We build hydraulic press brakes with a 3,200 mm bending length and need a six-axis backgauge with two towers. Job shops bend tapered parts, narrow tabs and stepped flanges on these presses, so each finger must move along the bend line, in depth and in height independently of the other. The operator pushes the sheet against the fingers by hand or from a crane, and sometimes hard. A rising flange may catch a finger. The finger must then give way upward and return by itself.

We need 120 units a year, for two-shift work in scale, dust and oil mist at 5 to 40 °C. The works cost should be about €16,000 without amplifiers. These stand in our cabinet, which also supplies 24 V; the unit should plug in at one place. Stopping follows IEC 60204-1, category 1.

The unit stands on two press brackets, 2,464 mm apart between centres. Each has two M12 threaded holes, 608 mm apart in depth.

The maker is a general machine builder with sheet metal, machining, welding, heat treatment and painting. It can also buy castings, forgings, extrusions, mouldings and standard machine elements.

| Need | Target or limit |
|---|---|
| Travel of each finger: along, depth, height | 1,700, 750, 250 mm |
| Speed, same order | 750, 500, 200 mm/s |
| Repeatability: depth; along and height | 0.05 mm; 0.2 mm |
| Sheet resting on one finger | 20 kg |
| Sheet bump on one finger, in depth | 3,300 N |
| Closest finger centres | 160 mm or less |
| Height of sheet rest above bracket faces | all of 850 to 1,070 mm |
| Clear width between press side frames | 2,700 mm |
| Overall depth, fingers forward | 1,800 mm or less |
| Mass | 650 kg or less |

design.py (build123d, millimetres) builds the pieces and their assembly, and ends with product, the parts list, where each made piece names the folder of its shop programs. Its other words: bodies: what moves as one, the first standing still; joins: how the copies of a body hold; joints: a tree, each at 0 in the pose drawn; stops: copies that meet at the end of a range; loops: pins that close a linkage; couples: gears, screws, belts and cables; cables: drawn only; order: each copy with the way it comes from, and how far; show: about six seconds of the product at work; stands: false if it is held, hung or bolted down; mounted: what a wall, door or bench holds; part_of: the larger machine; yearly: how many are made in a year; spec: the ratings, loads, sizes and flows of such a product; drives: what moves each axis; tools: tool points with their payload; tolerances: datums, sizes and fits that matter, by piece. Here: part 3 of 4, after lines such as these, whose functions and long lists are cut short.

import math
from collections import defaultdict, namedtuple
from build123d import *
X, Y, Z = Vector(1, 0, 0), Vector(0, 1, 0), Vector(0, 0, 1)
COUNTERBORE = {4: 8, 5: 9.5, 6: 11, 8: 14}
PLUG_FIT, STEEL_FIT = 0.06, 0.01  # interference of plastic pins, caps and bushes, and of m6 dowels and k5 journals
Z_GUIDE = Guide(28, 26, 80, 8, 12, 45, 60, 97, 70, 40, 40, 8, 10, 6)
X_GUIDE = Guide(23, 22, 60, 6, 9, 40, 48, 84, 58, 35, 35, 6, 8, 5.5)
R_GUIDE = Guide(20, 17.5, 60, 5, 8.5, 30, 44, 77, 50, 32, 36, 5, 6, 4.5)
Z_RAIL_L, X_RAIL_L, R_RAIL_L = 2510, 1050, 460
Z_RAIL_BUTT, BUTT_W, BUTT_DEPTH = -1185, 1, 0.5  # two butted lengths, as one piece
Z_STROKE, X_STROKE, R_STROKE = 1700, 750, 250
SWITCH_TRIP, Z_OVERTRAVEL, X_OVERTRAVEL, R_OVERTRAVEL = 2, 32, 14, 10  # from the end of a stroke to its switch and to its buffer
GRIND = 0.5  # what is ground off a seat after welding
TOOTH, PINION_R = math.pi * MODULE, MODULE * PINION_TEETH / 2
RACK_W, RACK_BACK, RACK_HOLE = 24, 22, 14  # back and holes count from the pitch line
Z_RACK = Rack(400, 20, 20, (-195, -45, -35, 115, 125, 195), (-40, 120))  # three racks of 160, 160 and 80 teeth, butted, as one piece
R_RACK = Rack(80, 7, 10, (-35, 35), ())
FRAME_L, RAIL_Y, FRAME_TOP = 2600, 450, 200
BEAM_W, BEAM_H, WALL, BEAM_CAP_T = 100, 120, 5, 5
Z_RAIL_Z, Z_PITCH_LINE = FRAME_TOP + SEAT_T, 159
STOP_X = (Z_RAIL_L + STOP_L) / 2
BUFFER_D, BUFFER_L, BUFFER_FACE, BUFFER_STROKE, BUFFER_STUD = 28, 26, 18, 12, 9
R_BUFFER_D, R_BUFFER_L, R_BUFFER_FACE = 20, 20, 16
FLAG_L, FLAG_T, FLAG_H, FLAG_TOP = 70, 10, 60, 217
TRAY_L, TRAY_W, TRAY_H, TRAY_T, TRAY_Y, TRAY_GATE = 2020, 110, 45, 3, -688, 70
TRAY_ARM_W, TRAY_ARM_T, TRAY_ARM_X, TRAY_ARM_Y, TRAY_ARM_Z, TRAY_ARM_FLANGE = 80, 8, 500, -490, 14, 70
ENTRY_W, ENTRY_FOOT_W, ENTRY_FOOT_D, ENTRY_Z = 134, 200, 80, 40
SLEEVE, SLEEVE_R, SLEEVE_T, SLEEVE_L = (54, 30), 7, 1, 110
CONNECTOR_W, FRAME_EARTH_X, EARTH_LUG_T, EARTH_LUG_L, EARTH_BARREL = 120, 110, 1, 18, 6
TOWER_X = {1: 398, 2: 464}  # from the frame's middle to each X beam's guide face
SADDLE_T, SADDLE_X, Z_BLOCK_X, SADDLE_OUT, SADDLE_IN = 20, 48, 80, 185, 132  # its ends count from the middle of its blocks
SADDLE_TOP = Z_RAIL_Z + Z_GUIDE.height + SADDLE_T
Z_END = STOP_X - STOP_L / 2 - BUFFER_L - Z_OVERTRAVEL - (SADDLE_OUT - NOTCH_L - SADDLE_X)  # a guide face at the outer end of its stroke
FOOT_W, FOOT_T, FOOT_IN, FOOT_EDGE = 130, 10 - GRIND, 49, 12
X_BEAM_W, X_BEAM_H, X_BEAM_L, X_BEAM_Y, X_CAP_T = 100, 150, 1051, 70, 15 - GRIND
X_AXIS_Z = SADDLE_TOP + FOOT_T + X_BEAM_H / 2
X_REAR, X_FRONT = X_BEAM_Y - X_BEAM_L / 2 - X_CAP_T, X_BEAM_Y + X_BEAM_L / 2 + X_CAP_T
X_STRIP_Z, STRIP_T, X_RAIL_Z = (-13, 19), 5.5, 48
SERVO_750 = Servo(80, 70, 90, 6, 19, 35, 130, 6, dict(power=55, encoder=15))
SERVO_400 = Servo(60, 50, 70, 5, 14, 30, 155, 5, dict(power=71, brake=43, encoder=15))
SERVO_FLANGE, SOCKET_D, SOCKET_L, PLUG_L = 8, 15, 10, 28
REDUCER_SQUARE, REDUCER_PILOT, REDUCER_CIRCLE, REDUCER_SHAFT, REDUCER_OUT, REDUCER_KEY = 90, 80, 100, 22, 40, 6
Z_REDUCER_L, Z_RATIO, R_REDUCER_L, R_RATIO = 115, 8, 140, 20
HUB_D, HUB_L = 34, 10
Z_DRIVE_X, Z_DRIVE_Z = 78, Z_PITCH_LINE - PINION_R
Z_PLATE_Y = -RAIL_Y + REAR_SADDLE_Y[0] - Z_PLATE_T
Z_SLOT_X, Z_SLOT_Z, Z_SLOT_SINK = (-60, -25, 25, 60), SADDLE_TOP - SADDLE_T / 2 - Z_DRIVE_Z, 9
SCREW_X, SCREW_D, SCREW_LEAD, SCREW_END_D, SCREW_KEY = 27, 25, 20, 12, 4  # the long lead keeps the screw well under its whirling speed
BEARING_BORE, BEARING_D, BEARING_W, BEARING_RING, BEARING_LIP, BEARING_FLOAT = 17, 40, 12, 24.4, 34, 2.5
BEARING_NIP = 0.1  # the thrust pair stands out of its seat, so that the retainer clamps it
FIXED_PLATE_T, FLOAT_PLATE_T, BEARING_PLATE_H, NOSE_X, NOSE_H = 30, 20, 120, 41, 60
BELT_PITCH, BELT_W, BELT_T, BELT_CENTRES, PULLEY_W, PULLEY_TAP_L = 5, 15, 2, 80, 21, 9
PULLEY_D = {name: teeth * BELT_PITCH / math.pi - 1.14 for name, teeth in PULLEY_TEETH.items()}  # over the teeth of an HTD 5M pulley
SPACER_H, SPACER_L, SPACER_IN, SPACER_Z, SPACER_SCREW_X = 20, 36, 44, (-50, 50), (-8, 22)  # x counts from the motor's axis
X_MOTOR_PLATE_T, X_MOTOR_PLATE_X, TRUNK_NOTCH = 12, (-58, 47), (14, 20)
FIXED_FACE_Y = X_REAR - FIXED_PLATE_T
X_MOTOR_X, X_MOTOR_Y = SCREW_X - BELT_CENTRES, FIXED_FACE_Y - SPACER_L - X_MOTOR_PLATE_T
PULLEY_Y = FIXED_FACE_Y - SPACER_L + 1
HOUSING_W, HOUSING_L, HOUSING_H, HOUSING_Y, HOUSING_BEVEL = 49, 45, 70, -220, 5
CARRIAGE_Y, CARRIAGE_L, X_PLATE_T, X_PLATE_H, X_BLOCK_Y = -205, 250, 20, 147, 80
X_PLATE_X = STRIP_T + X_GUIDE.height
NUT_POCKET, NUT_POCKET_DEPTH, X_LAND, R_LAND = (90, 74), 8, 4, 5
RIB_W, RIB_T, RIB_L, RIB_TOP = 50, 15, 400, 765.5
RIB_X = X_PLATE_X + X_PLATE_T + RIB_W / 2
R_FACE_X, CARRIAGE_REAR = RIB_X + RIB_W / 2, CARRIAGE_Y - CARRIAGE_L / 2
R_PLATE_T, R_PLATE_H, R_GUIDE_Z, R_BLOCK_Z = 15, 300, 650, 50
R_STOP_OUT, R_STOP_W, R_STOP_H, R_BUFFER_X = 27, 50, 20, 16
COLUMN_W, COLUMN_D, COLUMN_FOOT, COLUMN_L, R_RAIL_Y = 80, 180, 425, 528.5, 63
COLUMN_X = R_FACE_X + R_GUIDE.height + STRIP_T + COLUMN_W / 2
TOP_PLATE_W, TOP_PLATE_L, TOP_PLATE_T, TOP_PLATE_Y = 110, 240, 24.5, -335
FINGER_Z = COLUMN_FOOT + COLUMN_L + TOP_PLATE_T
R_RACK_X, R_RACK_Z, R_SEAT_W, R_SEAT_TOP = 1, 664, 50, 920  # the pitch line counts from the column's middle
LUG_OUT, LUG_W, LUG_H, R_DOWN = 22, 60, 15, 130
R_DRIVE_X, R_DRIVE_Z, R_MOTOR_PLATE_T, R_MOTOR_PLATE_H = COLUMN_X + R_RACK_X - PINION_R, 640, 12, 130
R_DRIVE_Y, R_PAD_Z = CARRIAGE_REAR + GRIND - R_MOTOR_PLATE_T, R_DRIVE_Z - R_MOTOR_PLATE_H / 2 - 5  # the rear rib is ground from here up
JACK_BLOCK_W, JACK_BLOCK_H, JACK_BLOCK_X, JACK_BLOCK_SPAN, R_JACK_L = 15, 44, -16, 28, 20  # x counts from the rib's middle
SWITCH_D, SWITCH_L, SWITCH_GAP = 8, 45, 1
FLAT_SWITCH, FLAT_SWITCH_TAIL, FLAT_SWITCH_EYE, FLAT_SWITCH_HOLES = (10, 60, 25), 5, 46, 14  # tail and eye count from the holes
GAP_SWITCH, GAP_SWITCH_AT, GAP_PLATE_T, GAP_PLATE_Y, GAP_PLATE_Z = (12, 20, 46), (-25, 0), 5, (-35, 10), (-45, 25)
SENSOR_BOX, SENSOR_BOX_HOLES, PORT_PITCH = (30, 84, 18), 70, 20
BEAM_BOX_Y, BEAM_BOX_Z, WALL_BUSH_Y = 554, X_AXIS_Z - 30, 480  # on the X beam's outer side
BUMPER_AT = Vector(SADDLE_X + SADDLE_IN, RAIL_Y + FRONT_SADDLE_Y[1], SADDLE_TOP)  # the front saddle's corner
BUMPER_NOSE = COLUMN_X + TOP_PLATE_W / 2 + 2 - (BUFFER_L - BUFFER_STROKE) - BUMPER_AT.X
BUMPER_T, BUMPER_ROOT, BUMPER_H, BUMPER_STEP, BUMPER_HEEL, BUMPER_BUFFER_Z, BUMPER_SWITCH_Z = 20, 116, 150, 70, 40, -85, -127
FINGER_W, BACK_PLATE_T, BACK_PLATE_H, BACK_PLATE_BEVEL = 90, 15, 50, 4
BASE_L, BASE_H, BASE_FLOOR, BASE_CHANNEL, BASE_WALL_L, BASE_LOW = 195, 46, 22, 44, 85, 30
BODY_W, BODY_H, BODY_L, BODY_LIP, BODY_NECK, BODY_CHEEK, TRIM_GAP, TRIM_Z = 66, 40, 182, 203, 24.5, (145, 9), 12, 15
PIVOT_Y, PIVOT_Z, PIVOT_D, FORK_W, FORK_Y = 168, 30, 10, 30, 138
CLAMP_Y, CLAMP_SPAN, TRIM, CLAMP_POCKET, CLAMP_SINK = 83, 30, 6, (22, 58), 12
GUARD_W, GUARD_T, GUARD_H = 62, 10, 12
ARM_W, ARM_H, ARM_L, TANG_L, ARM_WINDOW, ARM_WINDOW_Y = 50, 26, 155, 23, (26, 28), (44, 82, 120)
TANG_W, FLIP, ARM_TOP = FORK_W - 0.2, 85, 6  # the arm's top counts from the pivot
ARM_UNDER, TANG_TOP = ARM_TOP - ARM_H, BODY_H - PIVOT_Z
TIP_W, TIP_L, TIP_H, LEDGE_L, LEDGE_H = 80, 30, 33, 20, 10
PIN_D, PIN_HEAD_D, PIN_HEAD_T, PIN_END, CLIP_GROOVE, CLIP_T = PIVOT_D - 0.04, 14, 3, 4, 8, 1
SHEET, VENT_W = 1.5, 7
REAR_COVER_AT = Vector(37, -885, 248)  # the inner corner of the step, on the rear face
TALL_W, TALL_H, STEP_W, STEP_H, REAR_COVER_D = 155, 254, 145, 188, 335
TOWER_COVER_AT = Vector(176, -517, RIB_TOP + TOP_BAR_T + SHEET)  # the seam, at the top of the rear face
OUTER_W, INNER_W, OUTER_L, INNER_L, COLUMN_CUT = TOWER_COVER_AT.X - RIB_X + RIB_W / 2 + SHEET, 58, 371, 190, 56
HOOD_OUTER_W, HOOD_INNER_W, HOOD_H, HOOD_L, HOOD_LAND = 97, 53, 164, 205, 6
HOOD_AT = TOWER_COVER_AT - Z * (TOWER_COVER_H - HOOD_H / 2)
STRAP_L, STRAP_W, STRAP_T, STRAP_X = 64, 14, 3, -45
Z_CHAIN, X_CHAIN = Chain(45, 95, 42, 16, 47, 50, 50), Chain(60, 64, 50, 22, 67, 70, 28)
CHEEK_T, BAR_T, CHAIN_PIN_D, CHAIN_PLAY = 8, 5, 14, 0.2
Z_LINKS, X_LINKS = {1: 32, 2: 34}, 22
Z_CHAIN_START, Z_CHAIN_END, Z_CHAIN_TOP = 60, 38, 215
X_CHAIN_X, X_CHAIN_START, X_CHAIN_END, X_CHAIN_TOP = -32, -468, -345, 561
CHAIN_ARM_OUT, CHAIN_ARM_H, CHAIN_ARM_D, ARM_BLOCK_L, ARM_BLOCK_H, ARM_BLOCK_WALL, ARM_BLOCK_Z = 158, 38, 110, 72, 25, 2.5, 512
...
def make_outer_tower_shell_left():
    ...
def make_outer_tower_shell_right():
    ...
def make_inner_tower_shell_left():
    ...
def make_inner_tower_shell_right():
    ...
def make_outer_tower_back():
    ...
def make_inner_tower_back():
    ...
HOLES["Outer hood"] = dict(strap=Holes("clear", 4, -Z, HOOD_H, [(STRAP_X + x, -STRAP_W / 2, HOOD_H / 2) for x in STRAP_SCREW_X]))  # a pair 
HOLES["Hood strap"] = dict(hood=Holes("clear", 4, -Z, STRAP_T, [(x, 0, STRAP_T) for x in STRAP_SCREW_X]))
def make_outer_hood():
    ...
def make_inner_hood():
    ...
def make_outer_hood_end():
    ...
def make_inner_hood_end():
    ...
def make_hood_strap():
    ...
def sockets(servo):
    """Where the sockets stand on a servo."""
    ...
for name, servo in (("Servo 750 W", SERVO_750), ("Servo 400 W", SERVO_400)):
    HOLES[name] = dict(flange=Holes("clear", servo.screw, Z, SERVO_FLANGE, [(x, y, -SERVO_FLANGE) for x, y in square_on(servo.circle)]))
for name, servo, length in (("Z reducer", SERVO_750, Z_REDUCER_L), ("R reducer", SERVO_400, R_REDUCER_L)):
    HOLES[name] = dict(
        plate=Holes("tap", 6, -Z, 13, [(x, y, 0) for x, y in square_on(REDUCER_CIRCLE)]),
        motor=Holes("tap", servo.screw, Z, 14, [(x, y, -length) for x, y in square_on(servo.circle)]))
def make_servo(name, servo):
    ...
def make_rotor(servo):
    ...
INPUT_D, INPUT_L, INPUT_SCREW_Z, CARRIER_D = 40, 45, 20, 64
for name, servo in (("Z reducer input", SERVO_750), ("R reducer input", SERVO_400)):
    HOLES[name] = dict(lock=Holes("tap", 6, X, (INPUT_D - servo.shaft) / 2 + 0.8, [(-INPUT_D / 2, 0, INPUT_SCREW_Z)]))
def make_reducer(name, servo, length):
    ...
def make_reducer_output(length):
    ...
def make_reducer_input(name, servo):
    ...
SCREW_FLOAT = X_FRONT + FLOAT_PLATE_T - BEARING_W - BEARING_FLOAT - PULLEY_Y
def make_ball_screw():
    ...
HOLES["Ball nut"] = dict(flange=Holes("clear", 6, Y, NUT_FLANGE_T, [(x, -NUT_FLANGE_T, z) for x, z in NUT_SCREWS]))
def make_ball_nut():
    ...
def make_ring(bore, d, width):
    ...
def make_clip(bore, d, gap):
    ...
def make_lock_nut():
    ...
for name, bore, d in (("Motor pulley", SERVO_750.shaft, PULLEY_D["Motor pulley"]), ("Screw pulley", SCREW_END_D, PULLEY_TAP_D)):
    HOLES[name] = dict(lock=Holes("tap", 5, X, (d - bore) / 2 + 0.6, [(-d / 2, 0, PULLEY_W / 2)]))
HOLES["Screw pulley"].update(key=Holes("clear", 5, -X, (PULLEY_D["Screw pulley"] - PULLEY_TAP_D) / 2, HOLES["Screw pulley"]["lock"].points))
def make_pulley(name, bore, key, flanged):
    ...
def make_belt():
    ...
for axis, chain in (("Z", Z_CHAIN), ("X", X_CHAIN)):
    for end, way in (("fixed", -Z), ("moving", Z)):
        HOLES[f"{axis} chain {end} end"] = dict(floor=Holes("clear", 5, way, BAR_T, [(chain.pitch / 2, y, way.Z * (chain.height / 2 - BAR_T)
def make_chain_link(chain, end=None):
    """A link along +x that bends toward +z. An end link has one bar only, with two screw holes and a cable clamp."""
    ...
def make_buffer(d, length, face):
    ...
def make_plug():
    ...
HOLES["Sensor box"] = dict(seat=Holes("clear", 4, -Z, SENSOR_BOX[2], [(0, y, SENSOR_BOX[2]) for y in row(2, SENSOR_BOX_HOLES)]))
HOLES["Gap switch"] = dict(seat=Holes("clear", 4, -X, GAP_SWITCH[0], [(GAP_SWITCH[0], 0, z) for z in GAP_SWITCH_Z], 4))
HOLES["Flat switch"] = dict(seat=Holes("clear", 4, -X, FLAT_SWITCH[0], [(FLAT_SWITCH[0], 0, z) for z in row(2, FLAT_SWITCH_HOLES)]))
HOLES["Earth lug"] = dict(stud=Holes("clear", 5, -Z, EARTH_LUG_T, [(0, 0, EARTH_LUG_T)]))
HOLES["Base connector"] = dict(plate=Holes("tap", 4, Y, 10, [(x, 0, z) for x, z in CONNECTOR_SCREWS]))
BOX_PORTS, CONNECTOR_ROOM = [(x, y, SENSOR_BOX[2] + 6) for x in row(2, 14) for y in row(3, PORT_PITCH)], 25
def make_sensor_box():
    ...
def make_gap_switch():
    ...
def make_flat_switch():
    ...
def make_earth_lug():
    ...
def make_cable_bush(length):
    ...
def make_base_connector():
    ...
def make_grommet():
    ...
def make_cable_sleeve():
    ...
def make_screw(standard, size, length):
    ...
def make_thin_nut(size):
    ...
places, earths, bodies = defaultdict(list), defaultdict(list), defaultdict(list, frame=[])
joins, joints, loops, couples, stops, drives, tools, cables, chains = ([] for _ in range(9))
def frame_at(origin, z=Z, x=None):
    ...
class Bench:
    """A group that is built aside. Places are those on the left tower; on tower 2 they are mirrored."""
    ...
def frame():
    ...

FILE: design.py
def add_joint(b, name, kind, on, moves, at, axis, **more):
    joints.append({"name": name, "type": kind, "on": on, "moves": moves, "at": b.point(at), "axis": axis, **more})


def fit_servo(b, name, servo, at, axis):
    """A servo whose rotor turns on a hinge of its own. Gives the stator and the rotor."""
    rotor = f"{axis} rotor"
    parts = [b.place(name, at, "y"), b.place(name + " rotor", at, "y", rotor)]
    b.put(parts, -Y, servo.out + 10)
    b.screw(parts[0], "flange", 20)
    b.fit("Motor plug", [frame_at(at.from_local_coords(p), at.x_dir) for p in sockets(servo)], at.x_dir, 15)
    add_joint(b, rotor, "hinge", b.body, rotor, at.origin, Y)
    return parts


def rack_drive(axis, n, body, plate, face, phase, rack, turn):
    """Plate, reducer, pinion and servo. phase: the way that one tooth points; turn: the pinion's sense as the axis advances."""
    servo, motor, length, ratio = (SERVO_750, "Servo 750 W", Z_REDUCER_L, Z_RATIO) if axis == "Z" else (SERVO_400, "Servo 400 W", R_REDUCER_L, R_RATIO)
    b, shaft, back = Bench(f"{axis} drive", body, n), f"{axis}{n} pinion", frame_at(face - Y * length, Y, -X)
    parts = [b.place(f"{axis} reducer", frame_at(face, Y)), b.place(f"{axis} reducer output", frame_at(face, Y, phase), "y", shaft),
             b.place(f"{axis} reducer input", back, "y", f"{axis}{n} rotor")]
    b.put(parts, Z, 10)
    pinion = b.fit("Pinion", frame_at(face + Y * (REDUCER_OUT - RACK_W - HUB_L), Y, phase), Y, 40, None, "y", shaft)
    b.screw(pinion, "lock", 6, "ISO4026", body=shaft)
    plate = b.fit(plate, face, Y, 50)
    b.screw(plate, "reducer", 16)
    motor = fit_servo(b, motor, servo, back, f"{axis}{n}")
    b.screw(parts[2], "lock", 10, "ISO4026", (INPUT_D - servo.shaft) / 2 - 10, f"{axis}{n} rotor")
    add_joint(b, shaft, "hinge", body, shaft, face, Y)
    couples.append({"follows": shaft, "drive": f"{axis}{n}", "ratio": turn * math.degrees(1 / PINION_R), "between": [pinion, rack]})
    couples.append({"follows": f"{axis}{n} rotor", "drive": shaft, "ratio": ratio, "between": [parts[2], parts[1]], "unit": True})
    return b, plate, motor


def on_axis(y, x=SCREW_X, way=Y):
    return frame_at((x, y, X_AXIS_Z), way, -Z)


def x_beam(n):
    """The X beam with its rails, blocks and ball screw."""
    body, carriage, spindle, middle = f"tower {n}", f"carriage {n}", f"X{n} screw", -X_BEAM_W / 2
    weld = Bench("X beam weldment", body, n)
    beam = weld.fit("X beam", (middle, X_BEAM_Y, X_AXIS_Z), Z, 10)
    for side in (-1, 1):
        at = Vector(0, X_BEAM_Y, X_AXIS_Z + side * X_RAIL_Z)
        strip = weld.fit("X rail seat", frame_at(at, Z * side), X, 20, ("weld", beam), "y")
        weld.fit("X rail shoulder", frame_at(at + X * STRIP_T, X, Y * side), X, 20, ("weld", strip))
    for end in (-1, 1):  # each with its ground face outward
        weld.fit("X beam cap", frame_at((middle, X_BEAM_Y + end * (X_BEAM_L + X_CAP_T) / 2, X_AXIS_Z), Z * end), Y * end, 20, ("weld", beam), "z")
    feet = weld.fit("X beam foot", [(SADDLE_X, y, SADDLE_TOP) for y in (-RAIL_Y, RAIL_Y)], -Z, 20, ("weld", beam), "y")

    b = Bench("X beam", body, n)
    b.take(weld, Z, 10)
    for rail in b.fit("X rail", [frame_at((STRIP_T, X_BEAM_Y, X_AXIS_Z + z), X, Y) for z in (-X_RAIL_Z, X_RAIL_Z)], X, 50, even="y"):
        b.screw(rail, "seat", 25)
    for end in (-1, 1):
        spots = [frame_at((STRIP_T, CARRIAGE_Y + end * X_BLOCK_Y, X_AXIS_Z + z), X, Y * end) for z in (-X_RAIL_Z, X_RAIL_Z)]
        b.fit("X block", spots, Y, X_RAIL_L, None, "y", carriage)

    s = Bench("ball screw", spindle, n)
    screw, nut = s.place("Ball screw", on_axis(PULLEY_Y), "y"), s.place("Ball nut", (SCREW_X, HOUSING_Y, X_AXIS_Z), "z", carriage)
    s.put([screw, nut], Z, 10)
    s.fit("Nut housing", (SCREW_X, HOUSING_Y, X_AXIS_Z), Y, X_RAIL_L, None, "z", carriage)
    s.screw(nut, "flange", 20, body=carriage)
    fixed = s.fit("Fixed bearing plate", (SCREW_X, X_REAR, X_AXIS_Z), -Y, 80, None, "z", body)
    floating = s.fit("Floating bearing plate", (SCREW_X, X_FRONT, X_AXIS_Z), Y, 40, None, "z", body)
    pair = FIXED_FACE_Y - BEARING_NIP
    for name, y, way in (("Thrust", pair + BEARING_W, -Y), ("Thrust", pair, -Y), ("Floating", PULLEY_Y + SCREW_FLOAT, Y)):
        rings = [s.place(f"{name} bearing inner ring", on_axis(y)), s.place(f"{name} bearing outer ring", on_axis(y), body=body)]
        s.put(rings, way, 70)
        joins.append([rings[0], screw, "press"])
    s.fit("Circlip", on_axis(PULLEY_Y + SCREW_FLOAT + BEARING_W), Y, 10, ("snap", screw), "y")
    for y, way in ((pair, -Y), (X_FRONT + FLOAT_PLATE_T, Y)):
        s.screw(s.fit("Bearing retainer", on_axis(y, way=way), way, 45, body=body), "plate", 12, body=body)
    s.fit("Lock nut", on_axis(pair, way=-Y), -Y, 45)
    driven = s.fit("Screw pulley", on_axis(PULLEY_Y), -Y, 30, even="y")
    s.screw(driven, "lock", 6, "ISO4026", PULLEY_TAP_L - 6)
    b.take(s, X, 200)
    for plate in (fixed, floating):
        b.screw(plate, "cap", 25)  # tightened once the carriage is on and run to this end: the nut centres the plate in the play of its holes
        b.buffer(b.mouths(plate, "buffer")[0])
    b.bush("Cable bush", fixed)
    b.bush("Wall bush", beam)
    b.screw(b.fit("Sensor box", frame_at((-X_BEAM_W, BEAM_BOX_Y, BEAM_BOX_Z), -X), -X, 20), "seat", 25)

    add_joint(b, spindle, "hinge", body, spindle, on_axis(FIXED_FACE_Y + BEARING_W).origin, Y)
    couples.append({"follows": spindle, "drive": f"X{n}", "ratio": -360 / SCREW_LEAD, "between": [screw, nut], "unit": True})
    return b, beam, feet, driven


def belt_drive(b, n, driven):
    """Fits the X motor. It brings the belt along on its flanged pulley, and slides it onto the screw's plain one."""
    face = Vector(X_MOTOR_X, X_MOTOR_Y, X_AXIS_Z)
    for z in SPACER_Z:
        spacer = b.fit("Motor spacer", face + (0, X_MOTOR_PLATE_T, z), -Y, 20, even="z")
        b.screw(spacer, "seat", 30)
        b.dowel(spacer, "jack_pin", 24, -11, spacer)  # the motor plate hangs on these pins
    m = Bench("X drive", b.body, n)
    plate = m.fit("X motor plate", face, Z, 10, even="z")
    motor = fit_servo(m, "Servo 750 W", SERVO_750, on_axis(X_MOTOR_Y, X_MOTOR_X), f"X{n}")
    driver = m.fit("Motor pulley", on_axis(PULLEY_Y, X_MOTOR_X), Y, 30, None, "y", f"X{n} rotor")
    m.screw(driver, "lock", 6, "ISO4026", (PULLEY_D["Motor pulley"] - SERVO_750.shaft) / 2 - 6, f"X{n} rotor")
    belt = m.place("Toothed belt", (SCREW_X - BELT_CENTRES / 2, PULLEY_Y + PULLEY_W / 2, X_AXIS_Z), "z")
    m.steps.append({"put": [belt], "in_place": "wound"})  # endless: hung slack over the motor pulley
    b.take(m, -Y, 50)
    b.clamp([frame_at(face + (x, 0, z), -Y) for x, z in BELT_SLOTS], 6, 25)
    b.screw(plate, "jacks", 16, "ISO4026", BELT_JACK_DEPTH - 16)  # they bear on the pins, draw the plate outward and so tension the belt
    couples.append({"follows": f"X{n} rotor", "drive": f"X{n} screw", "between": [driver, driven], "belt": belt})
    drives.append({"joint": f"X{n}", "by": motor, "rated": 1350, "peak": 4050, "speed": 500, "brake": False})  # 2.39 N m, 2:1, 20 mm lead


def carriage(n):
    weld = Bench("carriage weldment", f"carriage {n}", n)
    guide = weld.fit("Guide plate", (R_FACE_X, CARRIAGE_Y, R_GUIDE_Z), Z, 10, even="y")
    ribs = [weld.fit(name, (RIB_X, CARRIAGE_Y + end * (CARRIAGE_L - RIB_T) / 2, RIB_TOP), Y * end, 20, ("weld", guide)) for name, end in (("Rear rib", -1), ("Front rib", 1))]
    weld.fit("Top bar", TOP_BAR_AT, Z, 20, ("weld", guide, ribs[0]))
    plate = weld.fit("Carriage plate", (X_PLATE_X, CARRIAGE_Y, X_AXIS_Z), -X, 20, ("weld", *ribs), "z")

    b = Bench("carriage", weld.body, n)
    b.take(weld, Z, 10)
    for at in b.mouths(guide, "switches"):  # the stop lugs pass their faces
        b.fit("Inductive switch", frame_at((R_SWITCH_TAIL, at.origin.Y, at.origin.Z), X), -X, SWITCH_L)
        b.fit("Switch nut", at, -X, 20)
    b.earth(ribs[0], -X)
    b.fit("R stop block", (R_FACE_X + R_LAND, CARRIAGE_Y, R_GUIDE_Z), X, 20, even="y")
    b.screw(guide, "stop", 35)
    for end in (-1, 1):
        b.buffer(frame_at((R_FACE_X + R_LAND + R_BUFFER_X, CARRIAGE_Y, R_GUIDE_Z + end * R_STOP_H / 2), Z * end), "R buffer")
    b.screw(b.fit("Sensor box", frame_at((R_FACE_X - R_PLATE_T, CARRIAGE_Y, R_GUIDE_Z + R_BOX_Z), -X, Y), -X, 60), "seat", 25)
    return b, plate, guide


COLUMN_AT = Vector(COLUMN_X, CARRIAGE_Y, COLUMN_FOOT)


def column(n):
    weld = Bench("column weldment", f"column {n}", n)
    outer, rear = COLUMN_X - COLUMN_W / 2, CARRIAGE_Y - COLUMN_D / 2
    rails = [(CARRIAGE_Y + y, COLUMN_FOOT + R_RAIL_L / 2) for y in (-R_RAIL_Y, R_RAIL_Y)]
    tube = weld.fit("Column", COLUMN_AT, Z, 10)
    for (y, z), side in zip(rails, (-1, 1)):
        strip = weld.fit("R rail seat", frame_at((outer, y, z), Z * -side), -X, 20, ("weld", tube), "z")
        weld.fit("R rail shoulder", frame_at((outer - STRIP_T, y, z), -X, Z * side), -X, 20, ("weld", strip))
    seat = weld.fit("R rack seat", (COLUMN_X, rear - STRIP_T / 2, R_RACK_Z), -Y, 20, ("weld", tube))
    weld.fit("Stop lug", [(outer, CARRIAGE_Y, R_GUIDE_Z + z) for z in (R_LUG_Z + R_DOWN, R_DOWN - R_STROKE - R_LUG_Z)], -X, 20, ("weld", tube), "y")
    top = weld.fit("Top plate", (COLUMN_X, TOP_PLATE_Y, FINGER_Z), Z, 20, ("weld", tube))

    b = Bench("column", weld.body, n)
    b.take(weld, Z, 10)
    for rail in b.fit("R rail", [frame_at((outer - STRIP_T, y, z), -X) for y, z in rails], -X, 30, even="y"):
        b.screw(rail, "seat", 20)
    for end in (1, -1):
        b.fit("R block", [frame_at((outer - STRIP_T, y, R_GUIDE_Z + end * R_BLOCK_Z), -X, Z * end) for y, z in rails], -Z, R_RAIL_L, None, "y", f"carriage {n}")
    rack = b.fit("R rack", frame_at((COLUMN_X + R_RACK_X, rear - STRIP_T, R_RACK_Z), X, -Z), -Y, 50)
    b.screw(rack, "seat", 30)
    b.dowel(rack, "dowels", 28, 1.2, seat)  # reamed through its pilot holes, once it is clocked to the rails
    finger(b, n, top)
    return b, rack


def finger(b, n, top):
    """Builds the finger on the column's top plate."""
    back = Vector(COLUMN_X, TOP_PLATE_Y, FINGER_Z)
    origin = back + (0, BACK_PLATE_T + TRIM_GAP, BASE_FLOOR)
    pivot = origin + (0, PIVOT_Y, PIVOT_Z)
    base = b.fit("Finger base", back + Y * BACK_PLATE_T, Z, 20)
    b.screw(base, "plate", 35)
    b.dowel(base, "dowels", 24, BASE_FLOOR - 12, top)  # reamed through the base, once it is clocked along X
    b.screw(b.fit("Finger back plate", back, -Y, 20), "base", 20)
    f = Bench("finger", b.body, n)
    body = f.fit("Finger body", origin, Z, 10)
    f.screw(body, "trim", 25, down=8 - TRIM_GAP)  # its head bears on the back plate and takes the sheet's bump
    f.screw(f.fit("Trim guard", origin + Z * (BODY_H - GUARD_H / 2), -Y, 20), "body", 20)
    arm = f.fit("Finger arm", pivot, Z, 40, body=f"tip {n}")
    pin = f.fit("Finger pin", frame_at(pivot + X * BODY_W / 2, -X), X, 80)
    f.fit("Pin clip", frame_at(pivot + X * (BODY_W / 2 - PIN_GROOVE_Z), -X, -Z), Z, 30, ("snap", pin), "y")
    tip = f.fit("Finger tip", pivot + Y * ARM_L, Y, 20, body=f"tip {n}")
    f.screw(tip, "arm", 30, body=f"tip {n}")
    b.take(f, Z, 60)
    b.clamp([frame_at(origin + (0, CLAMP_Y + y, BODY_H - CLAMP_SINK)) for y in row(2, CLAMP_SPAN)], 8, 45)
    add_joint(b, f"flip {n}", "hinge", b.body, f"tip {n}", pivot, X, range=[0, FLIP])
    stops.extend({"joint": f"flip {n}", "at": at, "between": [arm, body]} for at in (0, FLIP))  # its weight keeps the arm down; a rising flange lifts it
    tools.append({"on": tip, "at": b.point(pivot + (0, ARM_L + TIP_L, ARM_UNDER / 2)), "payload_kg": 20})


# A drag chain rolls out link by link: it lies flat, turns at its least radius, and sweeps up to its moving end.
Run = namedtuple("Run", "name chain count start out reach rise joint sense")


def chain_pivots(run, headings):
    points = [run.start]
    for heading in map(math.radians, headings):
        points.append(points[-1] + (run.out * math.cos(heading) + Z * math.sin(heading)) * run.chain.pitch)
    return points


def chain_headings(run, travel=0):
    def lay(flat, sweep):
        headings = [min(max(0, (k - flat) * run.chain.bend), 180 - sweep * (run.count - 1 - k)) if k > flat else 0 for k in range(run.count)]
        return headings, *(run.chain.pitch * sum(f(math.radians(h)) for h in headings) for f in (math.cos, math.sin))

    flat, sweep = run.count / 2, 0
    for _ in range(80):
        headings, reach, rise = lay(flat, sweep)
        flat += (run.reach + run.sense * travel - reach) / (3 * run.chain.pitch)
        sweep += math.degrees((run.rise - rise) / run.chain.pitch) / (run.count - flat - 3) ** 2
    return headings


def bends(headings):
    return [b - a for a, b in zip(headings, headings[1:])]


def drag_chain(b, axis, chain, count, start, out, end, fixed, moving, way, travel):
    """Lays a chain from start to end. Gives each link's body, middle and heading, for the cables."""
    run = Run(f"{axis}{b.tower} chain", chain, count, start, out, (end - start).dot(out), end.Z - start.Z, f"{axis}{b.tower}", sum(b.way(out)))
    chains.append(run)
    headings = chain_headings(run)
    pivots, across = chain_pivots(run, headings), out.cross(Z)
    links = [fixed, *(f"{run.name} link {k}" for k in range(1, count - 1)), moving]
    names = [f"{axis} chain fixed end", *[f"{axis} chain link"] * (count - 2), f"{axis} chain moving end"]
    c, copies, lay = Bench(f"{axis} chain", fixed, b.tower), [], []
    for k, (name, body) in enumerate(zip(names, links)):
        along = (pivots[k + 1] - pivots[k]).normalized()
        copies.append(c.fit(name, Plane(pivots[k], along, across.cross(along)), along, chain.height + 5, None, "y", body))
        for side in (-1, 1) if k else ():
            c.fit("Chain pin", frame_at(pivots[k] + across * side * (chain.width / 2 - CHEEK_T), across * side), across * side, CHEEK_T + 2, ("press", copies[-1]), body=body)  # barbed
        lay.append((body, (pivots[k] + pivots[k + 1]) / 2, along))
    hinge = b.way(out).cross(Z)
    for k, bend in enumerate(bends(headings)[:-1], 1):
        add_joint(b, f"{run.name} pivot {k}", "hinge", links[k - 1], links[k], pivots[k], hinge, range=[round(-bend - (k > 1), 1), round(chain.limit - bend, 1)], limp=True)
    loops.append({"between": links[-2:], "at": b.point(pivots[-2]), "axis": hinge})
    b.take(c, way, travel)
    b.screw(copies[0], "floor", 10, "ISO7380", body=fixed)
    b.screw(copies[-1], "floor", 10, "ISO7380", body=moving)
    return lay


def covers(b, n):
    rear = Bench("rear cover", b.body, n)
    shell = rear.fit("Rear cover shell", REAR_COVER_AT, Z, 10)
    step = rear.fit("Rear cover step", REAR_COVER_AT, Y, REAR_COVER_D + 30, ("weld", shell))
    rear.fit("Rear cover wing", REAR_COVER_AT + Y * (REAR_COVER_D - HALF), Y, 20, ("weld", step), "y")
    b.take(rear, Z, 500)
    b.screw(step, "bracket", 8)  # with a long driver from above, the carriage run forward
    b.screw(shell, "tab", 10)


def tower_cover(b, n):
    for half in ("Outer", "Inner"):
        c = Bench(f"{half.lower()} tower cover", f"carriage {n}", n)
        back = c.fit(f"{half} tower back", TOWER_COVER_AT + Y * HALF, Z, 10, even="y")
        shell = c.fit(f"{half} tower shell", TOWER_COVER_AT, Y, 20, ("weld", back))
        hood = c.fit(f"{half} hood", HOOD_AT, -Y, 20, ("weld", back), "z")
        c.fit(f"{half} hood end", HOOD_AT - Y * (HOOD_L - HALF), -Y, 20, ("weld", hood), "y")
        if half == "Outer":
            strap = c.fit("Hood strap", HOOD_AT + (STRAP_X, -STRAP_W / 2, HOOD_H / 2), -Y, 20, ("weld", back))
            c.screw(strap, "hood", 10, "ISO7380")
            c.fit("Strap nut", [frame_at(at.origin, -Z) for at in c.mouths(strap, "hood", STRAP_T + SHEET)], -Z, 15)
        b.take(c, -Y, OUTER_L + 20)
        spots = b.mouths(shell, "side")
        if (half, n) == ("Inner", 2):  # the upper gap switch shares the two lower screws, and faces the other tower's cover
            b.screw(b.fit("Gap switch plate", GAP_PLATE_AT, X, 20, body=c.body), "cover", 16, body=c.body)
            b.screw(b.fit("Gap switch", GAP_PLATE_AT + (GAP_PLATE_T / 2, *GAP_SWITCH_AT), X, 20, None, "y", c.body), "seat", 12, body=c.body)
            spots = spots[2:]
        b.screws(spots, 5, 10, body=c.body)
        if half == "Outer":
            b.screw(shell, "top", 10, "ISO7380", body=c.body)


# Supply, all from the press's cabinet through the base connector:
#   230 V three-phase from six servo amplifiers, which limit its current: Z and X motors 4.8 A (14.4 A peak) on orange shielded
#     cables 4G0.75, R motors 2.8 A (8.4 A peak) on 4G0.5; each earth core bonds its motor.
#   24 V 0.4 A from each R amplifier's brake output, on a black cable 2 x 0.34; without it the brake holds the column.
#   5 V 0.2 A from each amplifier to its motor's 17-bit encoder, on a green cable of three twisted pairs.
#   24 V 0.3 A, fused at 2 A, from the controller to four sensor boxes, on black trunks; their fourteen switches (Z home and
#     overtravel, X rear and front, R low and high, two for the tower gap) go to the controller's inputs.
#   Protective earth, 4 mm2: from the connector to the frame and to each X beam, and on to each carriage.
# The connector's frame has four places. A double module of 20 x 16 A takes the 18 phases. Two modules of 36 x 4 A take 36 encoder
#   cores, their 6 shields, 22 sensor cores and 4 brake cores. Earth cores and motor shields end on the frame's earth terminals.
# Stopping is of category 1 (IEC 60204-1): the stop buttons and the rear guard make all six amplifiers brake at peak torque, Z within
#   27 mm and 0.07 s. After 0.2 s a two-channel relay takes the torque off and drops the brake outputs. On a fault or a power cut
#   each amplifier's dynamic brake shorts its motor.
# The gap switch on the bumper faces the other bumper at any X and R. It trips 70 before the buffers meet, where two towers need 54:
#   both Z axes brake, and may then close at 50 mm/s only.
# All are chain cables for 7.5 diameters' bend; the Z chains turn at R56 and the X chains at R54.
ORANGE = "#f07818 plastic"
POWER, R_POWER, BRAKE, ENCODER = (7.5, ORANGE), (7, ORANGE), (4.5, "black rubber"), (7, "#2f9e55 plastic")
TRUNK, LEAD, EARTH = (6, "black rubber"), (3, "black rubber"), (4, "#9ab82a plastic")
# The cables across a Z chain, feedback apart from power, each with its column and row in the sleeve
LANES = {"Z encoder": (ENCODER, 0, 0), "X encoder": (ENCODER, 0, 1), "R encoder": (ENCODER, 0, 2), "beam box": (TRUNK, 1, -0.1), "carriage box": (TRUNK, 1, 0.7),
         "earth": (EARTH, 1, 1.4), "R brake": (BRAKE, 1, 2), "Z power": (POWER, 2, 0), "X power": (POWER, 2, 1), "R power": (R_POWER, 2, 2)}
LANE_GAP, ENTRY_PITCH = 1, 8


def cable(kind, way):
    cables.append({"d": kind[0], "finish": kind[1], "through": way})

def harness(b, n, z_lay, x_lay):
    tower, slide = b.body, f"carriage {n}"
    on = lambda body, *points: [[body, b.point(p)] for p in points]
    through = lambda lay, shift: [[body, b.point(p + shift), b.way(along)] for body, p, along in lay]

    def feed(lane):
        """From the base connector under the rear covers' way, through the Z chain, and round into the back of the rear cover."""
        widths, k, (_, column, level) = [kind[0] + LANE_GAP for kind, *_ in LANES.values()], list(LANES).index(lane), LANES[lane]
        y = sum(widths[:k]) + (widths[k] - sum(widths)) / 2
        x, z, radius = TOWER_X[n] - (column + 0.5) * ENTRY_PITCH, ENTRY_Z + (1 - level) * ENTRY_PITCH, 68 + y
        turn = [(Z_CHAIN_END + 28 + radius * math.sin(a), TRAY_Y - 68 + radius * math.cos(a), Z_CHAIN_TOP) for a in (i * math.pi / 4 for i in range(5))]
        entry = on("frame", *((x, TRAY_ARM_Y + TRAY_T + along, z) for along in (CONNECTOR_ROOM, -15, -SLEEVE_L / 2, 15 - SLEEVE_L, -SLEEVE_L)),
                   (x, TRAY_Y + y + 28, z - 5), (x - 24, TRAY_Y + y + 1, z_lay[0][1].Z))
        return entry + through(z_lay, Y * y) + on(tower, (Z_CHAIN_END, TRAY_Y + y, Z_CHAIN_TOP), *turn), turn[-1][1]

    z_face, x_face = Z_DRIVE_X - SERVO_750.square / 2 - PLUG_L, X_AXIS_Z - SERVO_750.square / 2 - PLUG_L
    for kind, use, socket in zip((POWER, ENCODER), SERVO_750.sockets, sockets(SERVO_750)):
        way, back = feed(f"Z {use}")
        y = Z_PLATE_Y - Z_REDUCER_L + socket[2]
        cable(kind, way + on(tower, (0, back - 10, 205), (-55, back - 10, 165), (-60, y - 20, Z_DRIVE_Z), (z_face - 25, y, Z_DRIVE_Z), (z_face, y, Z_DRIVE_Z)))
        way, back = feed(f"X {use}")
        y = X_MOTOR_Y + socket[2]
        cable(kind, way + on(tower, (0, back, 225), (X_MOTOR_X, back + 50, 250), (X_MOTOR_X, y - 40, 250), (X_MOTOR_X, y - 11, x_face - 27), (X_MOTOR_X, y, x_face)))

    level, low = x_lay[0][1].Z, ARM_CABLE_Z

    def x_chain(x):
        """Through the X chain and across the chain arm."""
        at, y = X_CHAIN_X + x, X_CHAIN_END - 58 + x
        return (on(tower, (at, X_CHAIN_START - 30, level)) + through(x_lay, X * x)
                + on(slide, (at, X_CHAIN_END + 5, X_CHAIN_TOP), (at, X_CHAIN_END - 22, X_CHAIN_TOP), (at + 12, y + 4, X_CHAIN_TOP - 8), (25, y, low))), y

    def to_carriage(lane, x):
        """Up the tall part of the rear cover to the X chain."""
        (way, back), (onward, y), at = feed(lane), x_chain(x), X_CHAIN_X + x
        return way + on(tower, (at + 15, back, 235), (at, back, 290), (at, back, level - 60), (at, back + 60, level)) + onward, y

    r_face = R_DRIVE_X - SERVO_400.square / 2 - PLUG_L
    for kind, use, x, socket in zip((R_POWER, BRAKE, ENCODER), SERVO_400.sockets, (1, -6, -13), sockets(SERVO_400)):
        way, y = to_carriage(f"R {use}", x)
        end = R_DRIVE_Y - R_REDUCER_L + socket[2]
        cable(kind, way + on(slide, (65, y - 5, low), (105 + x, -460, 565), (105 + x, -520, 580), (91, end, R_DRIVE_Z - 28), (r_face - 14, end, R_DRIVE_Z - 4), (r_face, end, R_DRIVE_Z)))
    box_x, box_z = R_FACE_X - R_PLATE_T - SENSOR_BOX[2] - 6, R_GUIDE_Z + R_BOX_Z
    way, y = to_carriage("carriage box", 15)
    cable(TRUNK, way + on(slide, (42, y + 25, low), (42, -280, low), (42, CARRIAGE_Y - 35, box_z - PORT_PITCH), (box_x - 12, CARRIAGE_Y - 7, box_z - PORT_PITCH), (box_x, CARRIAGE_Y - 7, box_z - PORT_PITCH)))
    for end in (-1, 1):
        x, y, z = R_SWITCH_TAIL, CARRIAGE_Y + 7 * end, R_GUIDE_Z + end * R_SWITCH_Z
        cable(LEAD, on(slide, (x, CARRIAGE_Y, z), (x - 10, y, z - 12), (x - 10, y, box_z + 45), (box_x - 11, y, box_z + 30), (box_x, y, box_z + PORT_PITCH)))
    if n == 2:  # the gap switch's lead passes under the cover and behind the R rack
        x, y, z = GAP_PLATE_AT + ((GAP_PLATE_T + GAP_SWITCH[0]) / 2, *GAP_SWITCH_AT)
        behind = CARRIAGE_REAR - 20
        cable(LEAD, on(slide, (x, y, z - GAP_SWITCH[2] / 2), (x, y, z - 50), (x, behind - 6, low + 15), (x - 15, behind, low + 4), (RIB_X, behind, low + 4), (64, behind, low + 4),
                       (52, behind + 15, low), (52, -280, low), (52, CARRIAGE_Y - 20, box_z - 32), (box_x - 14, CARRIAGE_Y + 7, box_z - 25), (box_x, CARRIAGE_Y + 7, box_z - PORT_PITCH)))

    way, back = feed("earth")
    stud, onward = earths[tower]
    cable(EARTH, way + on(tower, (-55, back, 240), (stud.X, back + 30, 380), (stud.X, -700, 440), (stud.X, X_MOTOR_Y, 440), stud - Y * 15, stud))
    way, y = x_chain(8)
    stud = earths[slide][0]
    cable(EARTH, on(tower, onward, onward - Y * 40, (onward.X + 22, X_CHAIN_START - 58, level - 12)) + way + on(slide, (48, y + 20, low), stud - (14, 4, 0), stud))

    # The beam box's trunk and the rear X switch's lead run inside the X beam; the other leads pass under its front end.
    way, back = feed("beam box")
    duct, notch, ports = CAP_CABLE_X - X_BEAM_W / 2, X_MOTOR_X + X_MOTOR_PLATE_X[0] + TRUNK_NOTCH[0] / 2, -X_BEAM_W - SENSOR_BOX[2] - 6

    def inside_beam(up, port):
        return [*((duct, y, X_AXIS_Z + up) for y in (FIXED_FACE_Y - 4, FIXED_FACE_Y + 5, X_REAR, X_REAR + 20, X_REAR + 50)),
                (-55, WALL_BUSH_Y - 90, BEAM_BOX_Z + up), (-60, WALL_BUSH_Y - 20, BEAM_BOX_Z + up), *((x - X_BEAM_W, WALL_BUSH_Y, BEAM_BOX_Z + up) for x in (18, 5, -5, -20)),
                (ports - 22, (WALL_BUSH_Y + BEAM_BOX_Y - PORT_PITCH) / 2, BEAM_BOX_Z + port), (ports, BEAM_BOX_Y - PORT_PITCH, BEAM_BOX_Z + port)]

    def under_beam(y, z, along, port):
        return [(40, y, z), (-40, y, z), (-X_BEAM_W, y, z), (ports - 18 - port, BEAM_BOX_Y + along, z + 18),
                (ports - 16 - port, BEAM_BOX_Y + along, BEAM_BOX_Z + port - 5), (ports, BEAM_BOX_Y + along, BEAM_BOX_Z + port)]

    cable(TRUNK, way + on(tower, (-70, back, 240), (notch, back + 20, 320), *((notch, y, X_AXIS_Z) for y in (-700, X_MOTOR_Y - 30, X_MOTOR_Y, X_MOTOR_Y + X_MOTOR_PLATE_T)), *inside_beam(2, 7)))
    x, z, tail = SCREW_X + NOSE_X + FLAT_SWITCH[0] / 2, X_AXIS_Z + X_SWITCH_Z, X_SWITCH_BACK + FLAT_SWITCH_TAIL
    under_pulley = [(SCREW_X, FIXED_FACE_Y - 6, X_AXIS_Z - PULLEY_D["Screw pulley"] / 2 - 9), (X_MOTOR_X + SPACER_IN, FIXED_FACE_Y - 6, X_AXIS_Z - 35)]
    cable(LEAD, on(tower, (x, X_REAR - tail, z), (x, FIXED_FACE_Y - 2, z), (x - 10, FIXED_FACE_Y - 11, X_AXIS_Z - 34), *under_pulley, (-50, FIXED_FACE_Y - 10, X_AXIS_Z - 34),
                   (duct, FIXED_FACE_Y - 14, X_AXIS_Z - 18), *inside_beam(-3, -7)))
    cable(LEAD, on(tower, (x, X_FRONT + tail, z), (x, X_FRONT + tail + 10, z - 12), (x - 5, X_FRONT + tail, z - 42), *under_beam(X_FRONT + 10, z - 52, PORT_PITCH, -7)))
    edge, z = RAIL_Y + FOOT_W / 2, SADDLE_TOP + FOOT_T / 2
    for (x, y, _), lane, port in zip(HOLES["Front saddle"]["switches"].points, (4, 8), (7, -7)):
        x, y = SADDLE_X + x, RAIL_Y + y
        cable(LEAD, on(tower, (x, y, FLAG_TOP + SWITCH_GAP + SWITCH_L), (x, y + 1, SADDLE_TOP), (x - 3, edge + lane - 3, z), (x - 14, edge + lane, z), *under_beam(edge + lane, z, 0, port)))
    if n == 2:  # the lower gap switch's lead rises along the bumper
        x, y, foot = BUMPER_AT + (BUMPER_NOSE + GAP_SWITCH[0] / 2, BUMPER_T / 2, BUMPER_SWITCH_Z - GAP_SWITCH[2] / 2)
        middle = BUMPER_AT.X - BUMPER_ROOT / 2
        cable(LEAD, on(tower, (x, y, foot), (x - 4, y + 4, foot - 10), (x - 20, y + 14, foot - 6), (x - 50, y + 13, foot + 25), (middle, y + 13, z - 50), (middle, y + 13, z - 8),
                       (middle - 12, y, z), *under_beam(y - 4, z, PORT_PITCH, 7)))

def tower(n):
    """Builds a tower on the frame."""
    b, slide = Bench("tower", f"tower {n}", n), f"carriage {n}"
    inward, other = b.way(X).X, 3 - n
    track = sorted(inward * (TOWER_X[n] - Z_END + run) for run in (0, Z_STROKE))
    parked = {f"Z{other}": inward * (Z_END - TOWER_X[other])}  # the towers share one track: the controller, the gap switches and the bumpers keep them apart
    back = X_REAR + BUFFER_L + X_OVERTRAVEL - CARRIAGE_REAR
    add_joint(b, f"Z{n}", "slide", "frame", b.body, (SADDLE_X, -RAIL_Y, Z_RAIL_Z + Z_GUIDE.rail_h), X, range=track, after=parked)
    add_joint(b, f"X{n}", "slide", b.body, slide, (SCREW_X, CARRIAGE_Y, X_AXIS_Z), Y, range=[back, back + X_STROKE])
    add_joint(b, f"R{n}", "slide", slide, f"column {n}", (R_FACE_X + R_GUIDE.height, CARRIAGE_Y, R_GUIDE_Z), Z, range=[-R_DOWN, R_STROKE - R_DOWN])

    for end in (1, -1):
        b.fit("Z block", [frame_at((SADDLE_X + end * Z_BLOCK_X, y, Z_RAIL_Z), Z, X * end) for y in (-RAIL_Y, RAIL_Y)], -X, 1100, even="y")
    saddles = [b.fit(name, (SADDLE_X, y, SADDLE_TOP), Z, 30) for name, y in (("Rear saddle", -RAIL_Y), ("Front saddle", RAIL_Y))]
    for plate in saddles:
        b.screw(plate, "blocks", 20)
    for at in b.mouths(saddles[1], "switches", SADDLE_T):
        b.fit("Switch nut", frame_at(at.origin, -Z), Y, 30)
        b.fit("Inductive switch", frame_at((at.origin.X, at.origin.Y, FLAG_TOP + SWITCH_GAP + SWITCH_L), -Z), Z, 60)
    b.dowel(saddles[1], "bumper_dowels", 24, -12, saddles[1])
    bumper = b.fit("Bumper", BUMPER_AT + Y * BUMPER_T / 2, Y, 20, even="y")
    b.screw(bumper, "saddle", 35)
    b.buffer(b.mouths(bumper, "buffer")[0])  # meets the other tower's first, at any X and R
    if n == 2:
        b.screw(b.fit("Gap switch", BUMPER_AT + (BUMPER_NOSE, BUMPER_T / 2, BUMPER_SWITCH_Z), X, 20, even="y"), "seat", 12)
    b.dowel(saddles[0], "jack_pin", 24, -12, saddles[0])
    group, beam, feet, pulley = x_beam(n)
    b.take(group, Z, 100)
    b.dowel(feet[0], "dowel", 24, 0, saddles[0])  # the beam is swung about this pin until X is square to Z, and then clamped
    for foot in feet:
        b.clamp(b.mouths(foot, "saddle"), 8, 25)
    group, plate, guide = carriage(n)
    b.take(group, X, 100)
    b.screw(plate, "blocks", 20, body=slide)  # tightened with the land pressed home, the way that the sheet bumps
    b.screw(plate, "housing", 25, body=slide)
    belt_drive(b, n, pulley)
    for y, up in ((X_REAR - X_SWITCH_BACK, Z), (X_FRONT + X_SWITCH_BACK, -Z)):  # the carriage plate passes their faces
        b.screw(b.fit("Flat switch", frame_at((SCREW_X + NOSE_X, y, X_AXIS_Z + X_SWITCH_Z), up), X, 20, even="z"), "seat", 16)

    face, along = Vector(Z_DRIVE_X, Z_PLATE_Y, Z_DRIVE_Z), Z_DRIVE_X - TOWER_X[n]
    phase = (round(along / TOOTH) * TOOTH - along) / PINION_R
    drive, plate, motor = rack_drive("Z", n, b.body, "Z drive plate", face, Z * math.cos(phase) + X * math.sin(phase), "Z rack-1", -1)
    b.take(drive, -Y, 60)
    b.clamp([frame_at(face + (x, Z_SLOT_SINK, Z_SLOT_Z), -Y) for x in Z_SLOT_X], 8, 25)
    b.screw(plate, "jack", 16, "ISO4026")
    drives.append({"joint": f"Z{n}", "by": motor, "rated": 860, "peak": 2580, "speed": 750, "brake": False})  # 2.39 N m, 8:1, 40 mm pinion
    b.screw(b.fit("Z chain bracket", (Z_DRIVE_X, Z_PLATE_Y, BRACKET_UNDER), -Y, 300), "plate", 16)
    z_lay = drag_chain(b, "Z", Z_CHAIN, Z_LINKS[n], Vector(TOWER_X[n] - Z_CHAIN_START, TRAY_Y, 2 * TRAY_T + Z_CHAIN.height / 2), -X,
                       Vector(Z_CHAIN_END, TRAY_Y, Z_CHAIN_TOP), "frame", b.body, -X, 1000)
    covers(b, n)

    group, rack = column(n)
    b.take(group, X, 80)
    b.screw(guide, "blocks", 20, body=slide)  # tightened with the finger pushed back, so that the blocks already bear on the land

    face, phase = Vector(R_DRIVE_X, R_DRIVE_Y, R_DRIVE_Z), (R_RACK_Z - R_DRIVE_Z) / PINION_R
    drive, plate, motor = rack_drive("R", n, slide, "R motor plate", face, X * math.cos(phase) + Z * math.sin(phase), rack, -1 if n == 1 else 1)
    b.take(drive, -Y, 60)
    b.clamp([frame_at(face + (x, 0, z), -Y) for x, z in R_SLOTS], 8, 25, slide)
    jack = b.fit("R jack block", face + X * (R_SLOT_X + JACK_BLOCK_X), -Y, 20, None, "z", slide)
    b.screw(jack, "rib", 25, body=slide)
    b.screw(jack, "jack", R_JACK_L, "ISO4026", body=slide)  # pushes the pinion into the rack, and backs it against the teeth's thrust
    drives.append({"joint": f"R{n}", "by": motor, "rated": 1100, "peak": 3300, "speed": 200, "brake": True})  # 1.27 N m, 20:1, 40 mm pinion
    weld = Bench("chain arm weldment", slide, n)
    arm = weld.fit("Chain arm", CHAIN_ARM_AT, Z, 10)
    weld.fit("Chain arm block", (RIB_X, CARRIAGE_REAR - ARM_BLOCK_L, ARM_BLOCK_Z), -Z, 40, ("weld", arm))
    b.take(weld, -Y, 120)
    b.screw(arm, "rib", 90, body=slide)
    tower_cover(b, n)
    x_lay = drag_chain(b, "X", X_CHAIN, X_LINKS, Vector(X_CHAIN_X, X_CHAIN_START, X_AXIS_Z + (X_BEAM_H + X_CHAIN.height) / 2), Y,
                       Vector(X_CHAIN_X, X_CHAIN_END, X_CHAIN_TOP), b.body, slide, -X, 150)
    b.earth(beam, -Y)
    harness(b, n, z_lay, x_lay)
    return b


gauge = frame()
for stud in earths["frame"]:
    cable(EARTH, [["frame", p] for p in (Vector(CONNECTOR_W / 2, stud.Y, ENTRY_Z + 15), stud - (14, 0, 6), stud)])
for n in TOWER_X:
    gauge.steps += tower(n).steps
for end, use in ((-1, "buffer"), (1, "other_end")):
    for y in (-RAIL_Y, RAIL_Y):
        stop = gauge.fit("End stop", (end * STOP_X, y, Z_RAIL_Z), Z, 70)
        gauge.screw(stop, "seat", 50)
        gauge.buffer(gauge.mouths(stop, use)[0])


def show(*poses):
    axes, moves, last = ("Z1", "Z2", "X1", "X2", "R1", "R2"), [], [0] * 6
    for *pose, seconds in poses:
        count = round(12 * seconds)
        for k in range(1, count + 1):
            share = (1 - math.cos(math.pi * k / count)) / 2
            move = {axis: round(a + (b - a) * share, 1) for axis, a, b in zip(axes, last, pose)}
            for run in chains:
                now, drawn = bends(chain_headings(run, move[run.joint])), bends(chain_headings(run))
                move.update({f"{run.name} pivot {i + 1}": round(now[i] - drawn[i], 6) for i in range(run.count - 2)})
            moves.append({"move": move, "seconds": round(seconds / count, 3), "steady": True})
        last = pose
    return moves


def copies(name, piece):
    return [at * piece for at in places[name]]


if __name__ == "__main__":
    assembly = Compound(children=[
        *copies("Rear beam", make_rear_beam()),  # Rear beam
        *copies("Cross member", make_cross_member()),  # Cross member
        *copies("Front beam", make_front_beam()),  # Front beam
        *copies("Stiffener", make_stiffener()),  # Stiffener
        *copies("End plate", make_end_plate()),  # End plate
        *copies("Z rail seat", make_z_rail_seat()),  # Z rail seat
        *copies("Z rail shoulder", make_z_rail_shoulder()),  # Z rail shoulder
        *copies("Beam cap", make_beam_cap()),  # Beam cap
        *copies("Z rack seat", make_z_rack_seat()),  # Z rack seat
        *copies("Chain tray", make_chain_tray()),  # Chain tray
        *copies("Tray arm", make_tray_arm()),  # Tray arm
        *copies("Cable entry plate", make_cable_entry_plate()),  # Cable entry plate
        *copies("Switch flag", make_switch_flag()),  # Switch flag
        *copies("Rear saddle left", make_rear_saddle_left()),  # Rear saddle left
        *copies("Front saddle left", make_front_saddle_left()),  # Front saddle left
        *copies("Bumper", make_bumper()),  # Bumper
        *copies("X beam left", make_x_beam_left()),  # X beam left
        *copies("X rail seat", make_x_rail_seat()),  # X rail seat
        *copies("X rail shoulder", make_x_rail_shoulder()),  # X rail shoulder
        *copies("X beam cap", make_x_beam_cap()),  # X beam cap
        *copies("X beam foot", make_x_beam_foot()),  # X beam foot
        *copies("Nut housing", make_nut_housing()),  # Nut housing
        *copies("Fixed bearing plate", make_fixed_bearing_plate()),  # Fixed bearing plate
        *copies("Floating bearing plate", make_floating_bearing_plate()),  # Floating bearing plate
        *copies("Bearing retainer", make_bearing_retainer()),  # Bearing retainer
        *copies("X motor plate", make_x_motor_plate()),  # X motor plate
        *copies("Motor spacer", make_motor_spacer()),  # Motor spacer
        *copies("Z drive plate", make_z_drive_plate()),  # Z drive plate
        *copies("Z chain bracket", make_z_chain_bracket()),  # Z chain bracket
        *copies("Rear cover shell left", make_rear_cover_shell_left()),  # Rear cover shell left
        *copies("Rear cover step left", make_rear_cover_step_left()),  # Rear cover step left
        *copies("Rear cover wing", make_rear_cover_wing()),  # Rear cover wing
        *copies("Guide plate", make_guide_plate()),  # Guide plate
        *copies("Rear rib", make_rear_rib()),  # Rear rib
        *copies("Front rib", make_front_rib()),  # Front rib
        *copies("Top bar", make_top_bar()),  # Top bar
        *copies("Carriage plate", make_carriage_plate()),  # Carriage plate
        *copies("R stop block", make_r_stop_block()),  # R stop block
        *copies("Column left", make_column_left()),  # Column left
        *copies("R rail seat", make_r_rail_seat()),  # R rail seat
        *copies("R rail shoulder", make_r_rail_shoulder()),  # R rail shoulder
        *copies("R rack seat left", make_r_rack_seat_left()),  # R rack seat left
        *copies("Stop lug", make_stop_lug()),  # Stop lug
        *copies("Top plate", make_top_plate()),  # Top plate
        *copies("Finger base", make_finger_base()),  # Finger base
        *copies("Finger back plate", make_finger_back_plate()),  # Finger back plate
        *copies("Finger body", make_finger_body()),  # Finger body
        *copies("Trim guard", make_trim_guard()),  # Trim guard
        *copies("Finger arm", make_finger_arm()),  # Finger arm
        *copies("Finger pin", make_finger_pin()),  # Finger pin
        *copies("Finger tip", make_finger_tip()),  # Finger tip
        *copies("R motor plate left", make_r_motor_plate_left()),  # R motor plate left
        *copies("R jack block", make_r_jack_block()),  # R jack block
        *copies("Chain arm block", make_chain_arm_block()),  # Chain arm block
        *copies("Chain arm left", make_chain_arm_left()),  # Chain arm left
        *copies("Outer tower back", make_outer_tower_back()),  # Outer tower back
        *copies("Outer tower shell left", make_outer_tower_shell_left()),  # Outer tower shell left
        *copies("Outer hood", make_outer_hood()),  # Outer hood
        *copies("Outer hood end", make_outer_hood_end()),  # Outer hood end
        *copies("Hood strap", make_hood_strap()),  # Hood strap
        *copies("Inner tower back", make_inner_tower_back()),  # Inner tower back
        *copies("Inner tower shell left", make_inner_tower_shell_left()),  # Inner tower shell left
        *copies("Inner hood", make_inner_hood()),  # Inner hood
        *copies("Inner hood end", make_inner_hood_end()),  # Inner hood end
        *copies("Rear saddle right", make_rear_saddle_right()),  # Rear saddle right
        *copies("Front saddle right", make_front_saddle_right()),  # Front saddle right
        *copies("X beam right", make_x_beam_right()),  # X beam right
        *copies("Rear cover shell right", make_rear_cover_shell_right()),  # Rear cover shell right
        *copies("Rear cover step right", make_rear_cover_step_right()),  # Rear cover step right
        *copies("Column right", make_column_right()),  # Column right
        *copies("R rack seat right", make_r_rack_seat_right()),  # R rack seat right
        *copies("R motor plate right", make_r_motor_plate_right()),  # R motor plate right
        *copies("Chain arm right", make_chain_arm_right()),  # Chain arm right
        *copies("Outer tower shell right", make_outer_tower_shell_right()),  # Outer tower shell right
        *copies("Inner tower shell right", make_inner_tower_shell_right()),  # Inner tower shell right
        *copies("Gap switch plate", make_gap_switch_plate()),  # Gap switch plate
        *copies("End stop", make_end_stop()),  # End stop
        *copies("Earth lug", make_earth_lug()),  # Earth lug
        *copies("Grommet", make_grommet()),  # Grommet
        *copies("Cable sleeve", make_cable_sleeve()),  # Cable sleeve
        *copies("Base connector", make_base_connector()),  # Base connector
        *copies("Z rail", make_rail("Z rail", Z_GUIDE, Z_RAIL_L, Z_RAIL_BUTT)),  # Z rail
        *copies("Rail cap", make_ring(0, COUNTERBORE[8] + PLUG_FIT, 3)),  # Rail cap
        *copies("Z rack", make_rack("Z rack", Z_RACK)),  # Z rack
        *copies("Jack nut", make_thin_nut(16)),  # Jack nut
        *copies("Mounting washer", make_ring(13, 24, 2.5)),  # Mounting washer
        *copies("Mounting screw", make_screw("ISO4762", 12, 55)),  # Mounting screw
        *copies("Z block", make_block("Z block", Z_GUIDE)),  # Z block
        *copies("Switch nut", make_thin_nut(8)),  # Switch nut
        *copies("Inductive switch", make_ring(0, SWITCH_D, SWITCH_L)),  # Inductive switch
        *copies("Buffer", make_buffer(BUFFER_D, BUFFER_L, BUFFER_FACE)),  # Buffer
        *copies("R buffer", make_buffer(R_BUFFER_D, R_BUFFER_L, R_BUFFER_FACE)),  # R buffer
        *copies("X rail", make_rail("X rail", X_GUIDE, X_RAIL_L)),  # X rail
        *copies("X block", make_block("X block", X_GUIDE)),  # X block
        *copies("Ball screw", make_ball_screw()),  # Ball screw
        *copies("Ball nut", make_ball_nut()),  # Ball nut
        *copies("Thrust bearing inner ring", make_ring(BEARING_BORE, BEARING_RING, BEARING_W)),  # Thrust bearing inner ring
        *copies("Thrust bearing outer ring", make_ring(BEARING_RING + 0.1, BEARING_D, BEARING_W)),  # Thrust bearing outer ring
        *copies("Floating bearing inner ring", make_ring(BEARING_BORE, BEARING_RING, BEARING_W)),  # Floating bearing inner ring
        *copies("Floating bearing outer ring", make_ring(BEARING_RING + 0.1, BEARING_D, BEARING_W)),  # Floating bearing outer ring
        *copies("Circlip", make_clip(16.2, 21, 3)),  # Circlip
        *copies("Lock nut", make_lock_nut()),  # Lock nut
        *copies("Screw pulley", make_pulley("Screw pulley", SCREW_END_D, SCREW_KEY, flanged=False)),  # Screw pulley
        *copies("Cable bush", make_cable_bush(FIXED_PLATE_T + X_CAP_T + GRIND)),  # Cable bush
        *copies("Wall bush", make_cable_bush(WALL + 1)),  # Wall bush
        *copies("Sensor box", make_sensor_box()),  # Sensor box
        *copies("Servo 750 W", make_servo("Servo 750 W", SERVO_750)),  # Servo 750 W
        *copies("Servo 750 W rotor", make_rotor(SERVO_750)),  # Servo 750 W rotor
        *copies("Motor plug", make_plug()),  # Motor plug
        *copies("Motor pulley", make_pulley("Motor pulley", SERVO_750.shaft, SERVO_750.key, flanged=True)),  # Motor pulley
        *copies("Toothed belt", make_belt()),  # Toothed belt
        *copies("Flat switch", make_flat_switch()),  # Flat switch
        *copies("Z reducer", make_reducer("Z reducer", SERVO_750, Z_REDUCER_L)),  # Z reducer
        *copies("Z reducer output", make_reducer_output(Z_REDUCER_L)),  # Z reducer output
        *copies("Z reducer input", make_reducer_input("Z reducer input", SERVO_750)),  # Z reducer input
        *copies("Pinion", make_pinion()),  # Pinion
        *copies("Z chain fixed end", make_chain_link(Z_CHAIN, "Z chain fixed end")),  # Z chain fixed end
        *copies("Z chain link", make_chain_link(Z_CHAIN)),  # Z chain link
        *copies("Chain pin", make_ring(0, CHAIN_PIN_D + PLUG_FIT, CHEEK_T)),  # Chain pin
        *copies("Z chain moving end", make_chain_link(Z_CHAIN, "Z chain moving end")),  # Z chain moving end
        *copies("R rail", make_rail("R rail", R_GUIDE, R_RAIL_L)),  # R rail
        *copies("R block", make_block("R block", R_GUIDE)),  # R block
        *copies("R rack", make_rack("R rack", R_RACK)),  # R rack
        *copies("Pin clip", make_clip(CLIP_GROOVE, 16, 6.5)),  # Pin clip
        *copies("R reducer", make_reducer("R reducer", SERVO_400, R_REDUCER_L)),  # R reducer
        *copies("R reducer output", make_reducer_output(R_REDUCER_L)),  # R reducer output
        *copies("R reducer input", make_reducer_input("R reducer input", SERVO_400)),  # R reducer input
        *copies("Servo 400 W", make_servo("Servo 400 W", SERVO_400)),  # Servo 400 W
        *copies("Servo 400 W rotor", make_rotor(SERVO_400)),  # Servo 400 W rotor
        *copies("X chain fixed end", make_chain_link(X_CHAIN, "X chain fixed end")),  # X chain fixed end
        *copies("X chain link", make_chain_link(X_CHAIN)),  # X chain link
        *copies("X chain moving end", make_chain_link(X_CHAIN, "X chain moving end")),  # X chain moving end
        *copies("Gap switch", make_gap_switch()),  # Gap switch
        *copies("Button screw M4x10", make_screw("ISO7380", 4, 10)),  # Button screw M4x10
        *copies("Button screw M5x10", make_screw("ISO7380", 5, 10)),  # Button screw M5x10
        *copies("Button screw M6x10", make_screw("ISO7380", 6, 10)),  # Button screw M6x10
        *copies("Cap screw M4x12", make_screw("ISO4762", 4, 12)),  # Cap screw M4x12
        *copies("Cap screw M4x16", make_screw("ISO4762", 4, 16)),  # Cap screw M4x16
        *copies("Cap screw M4x25", make_screw("ISO4762", 4, 25)),  # Cap screw M4x25
        *copies("Cap screw M5x8", make_screw("ISO4762", 5, 8)),  # Cap screw M5x8
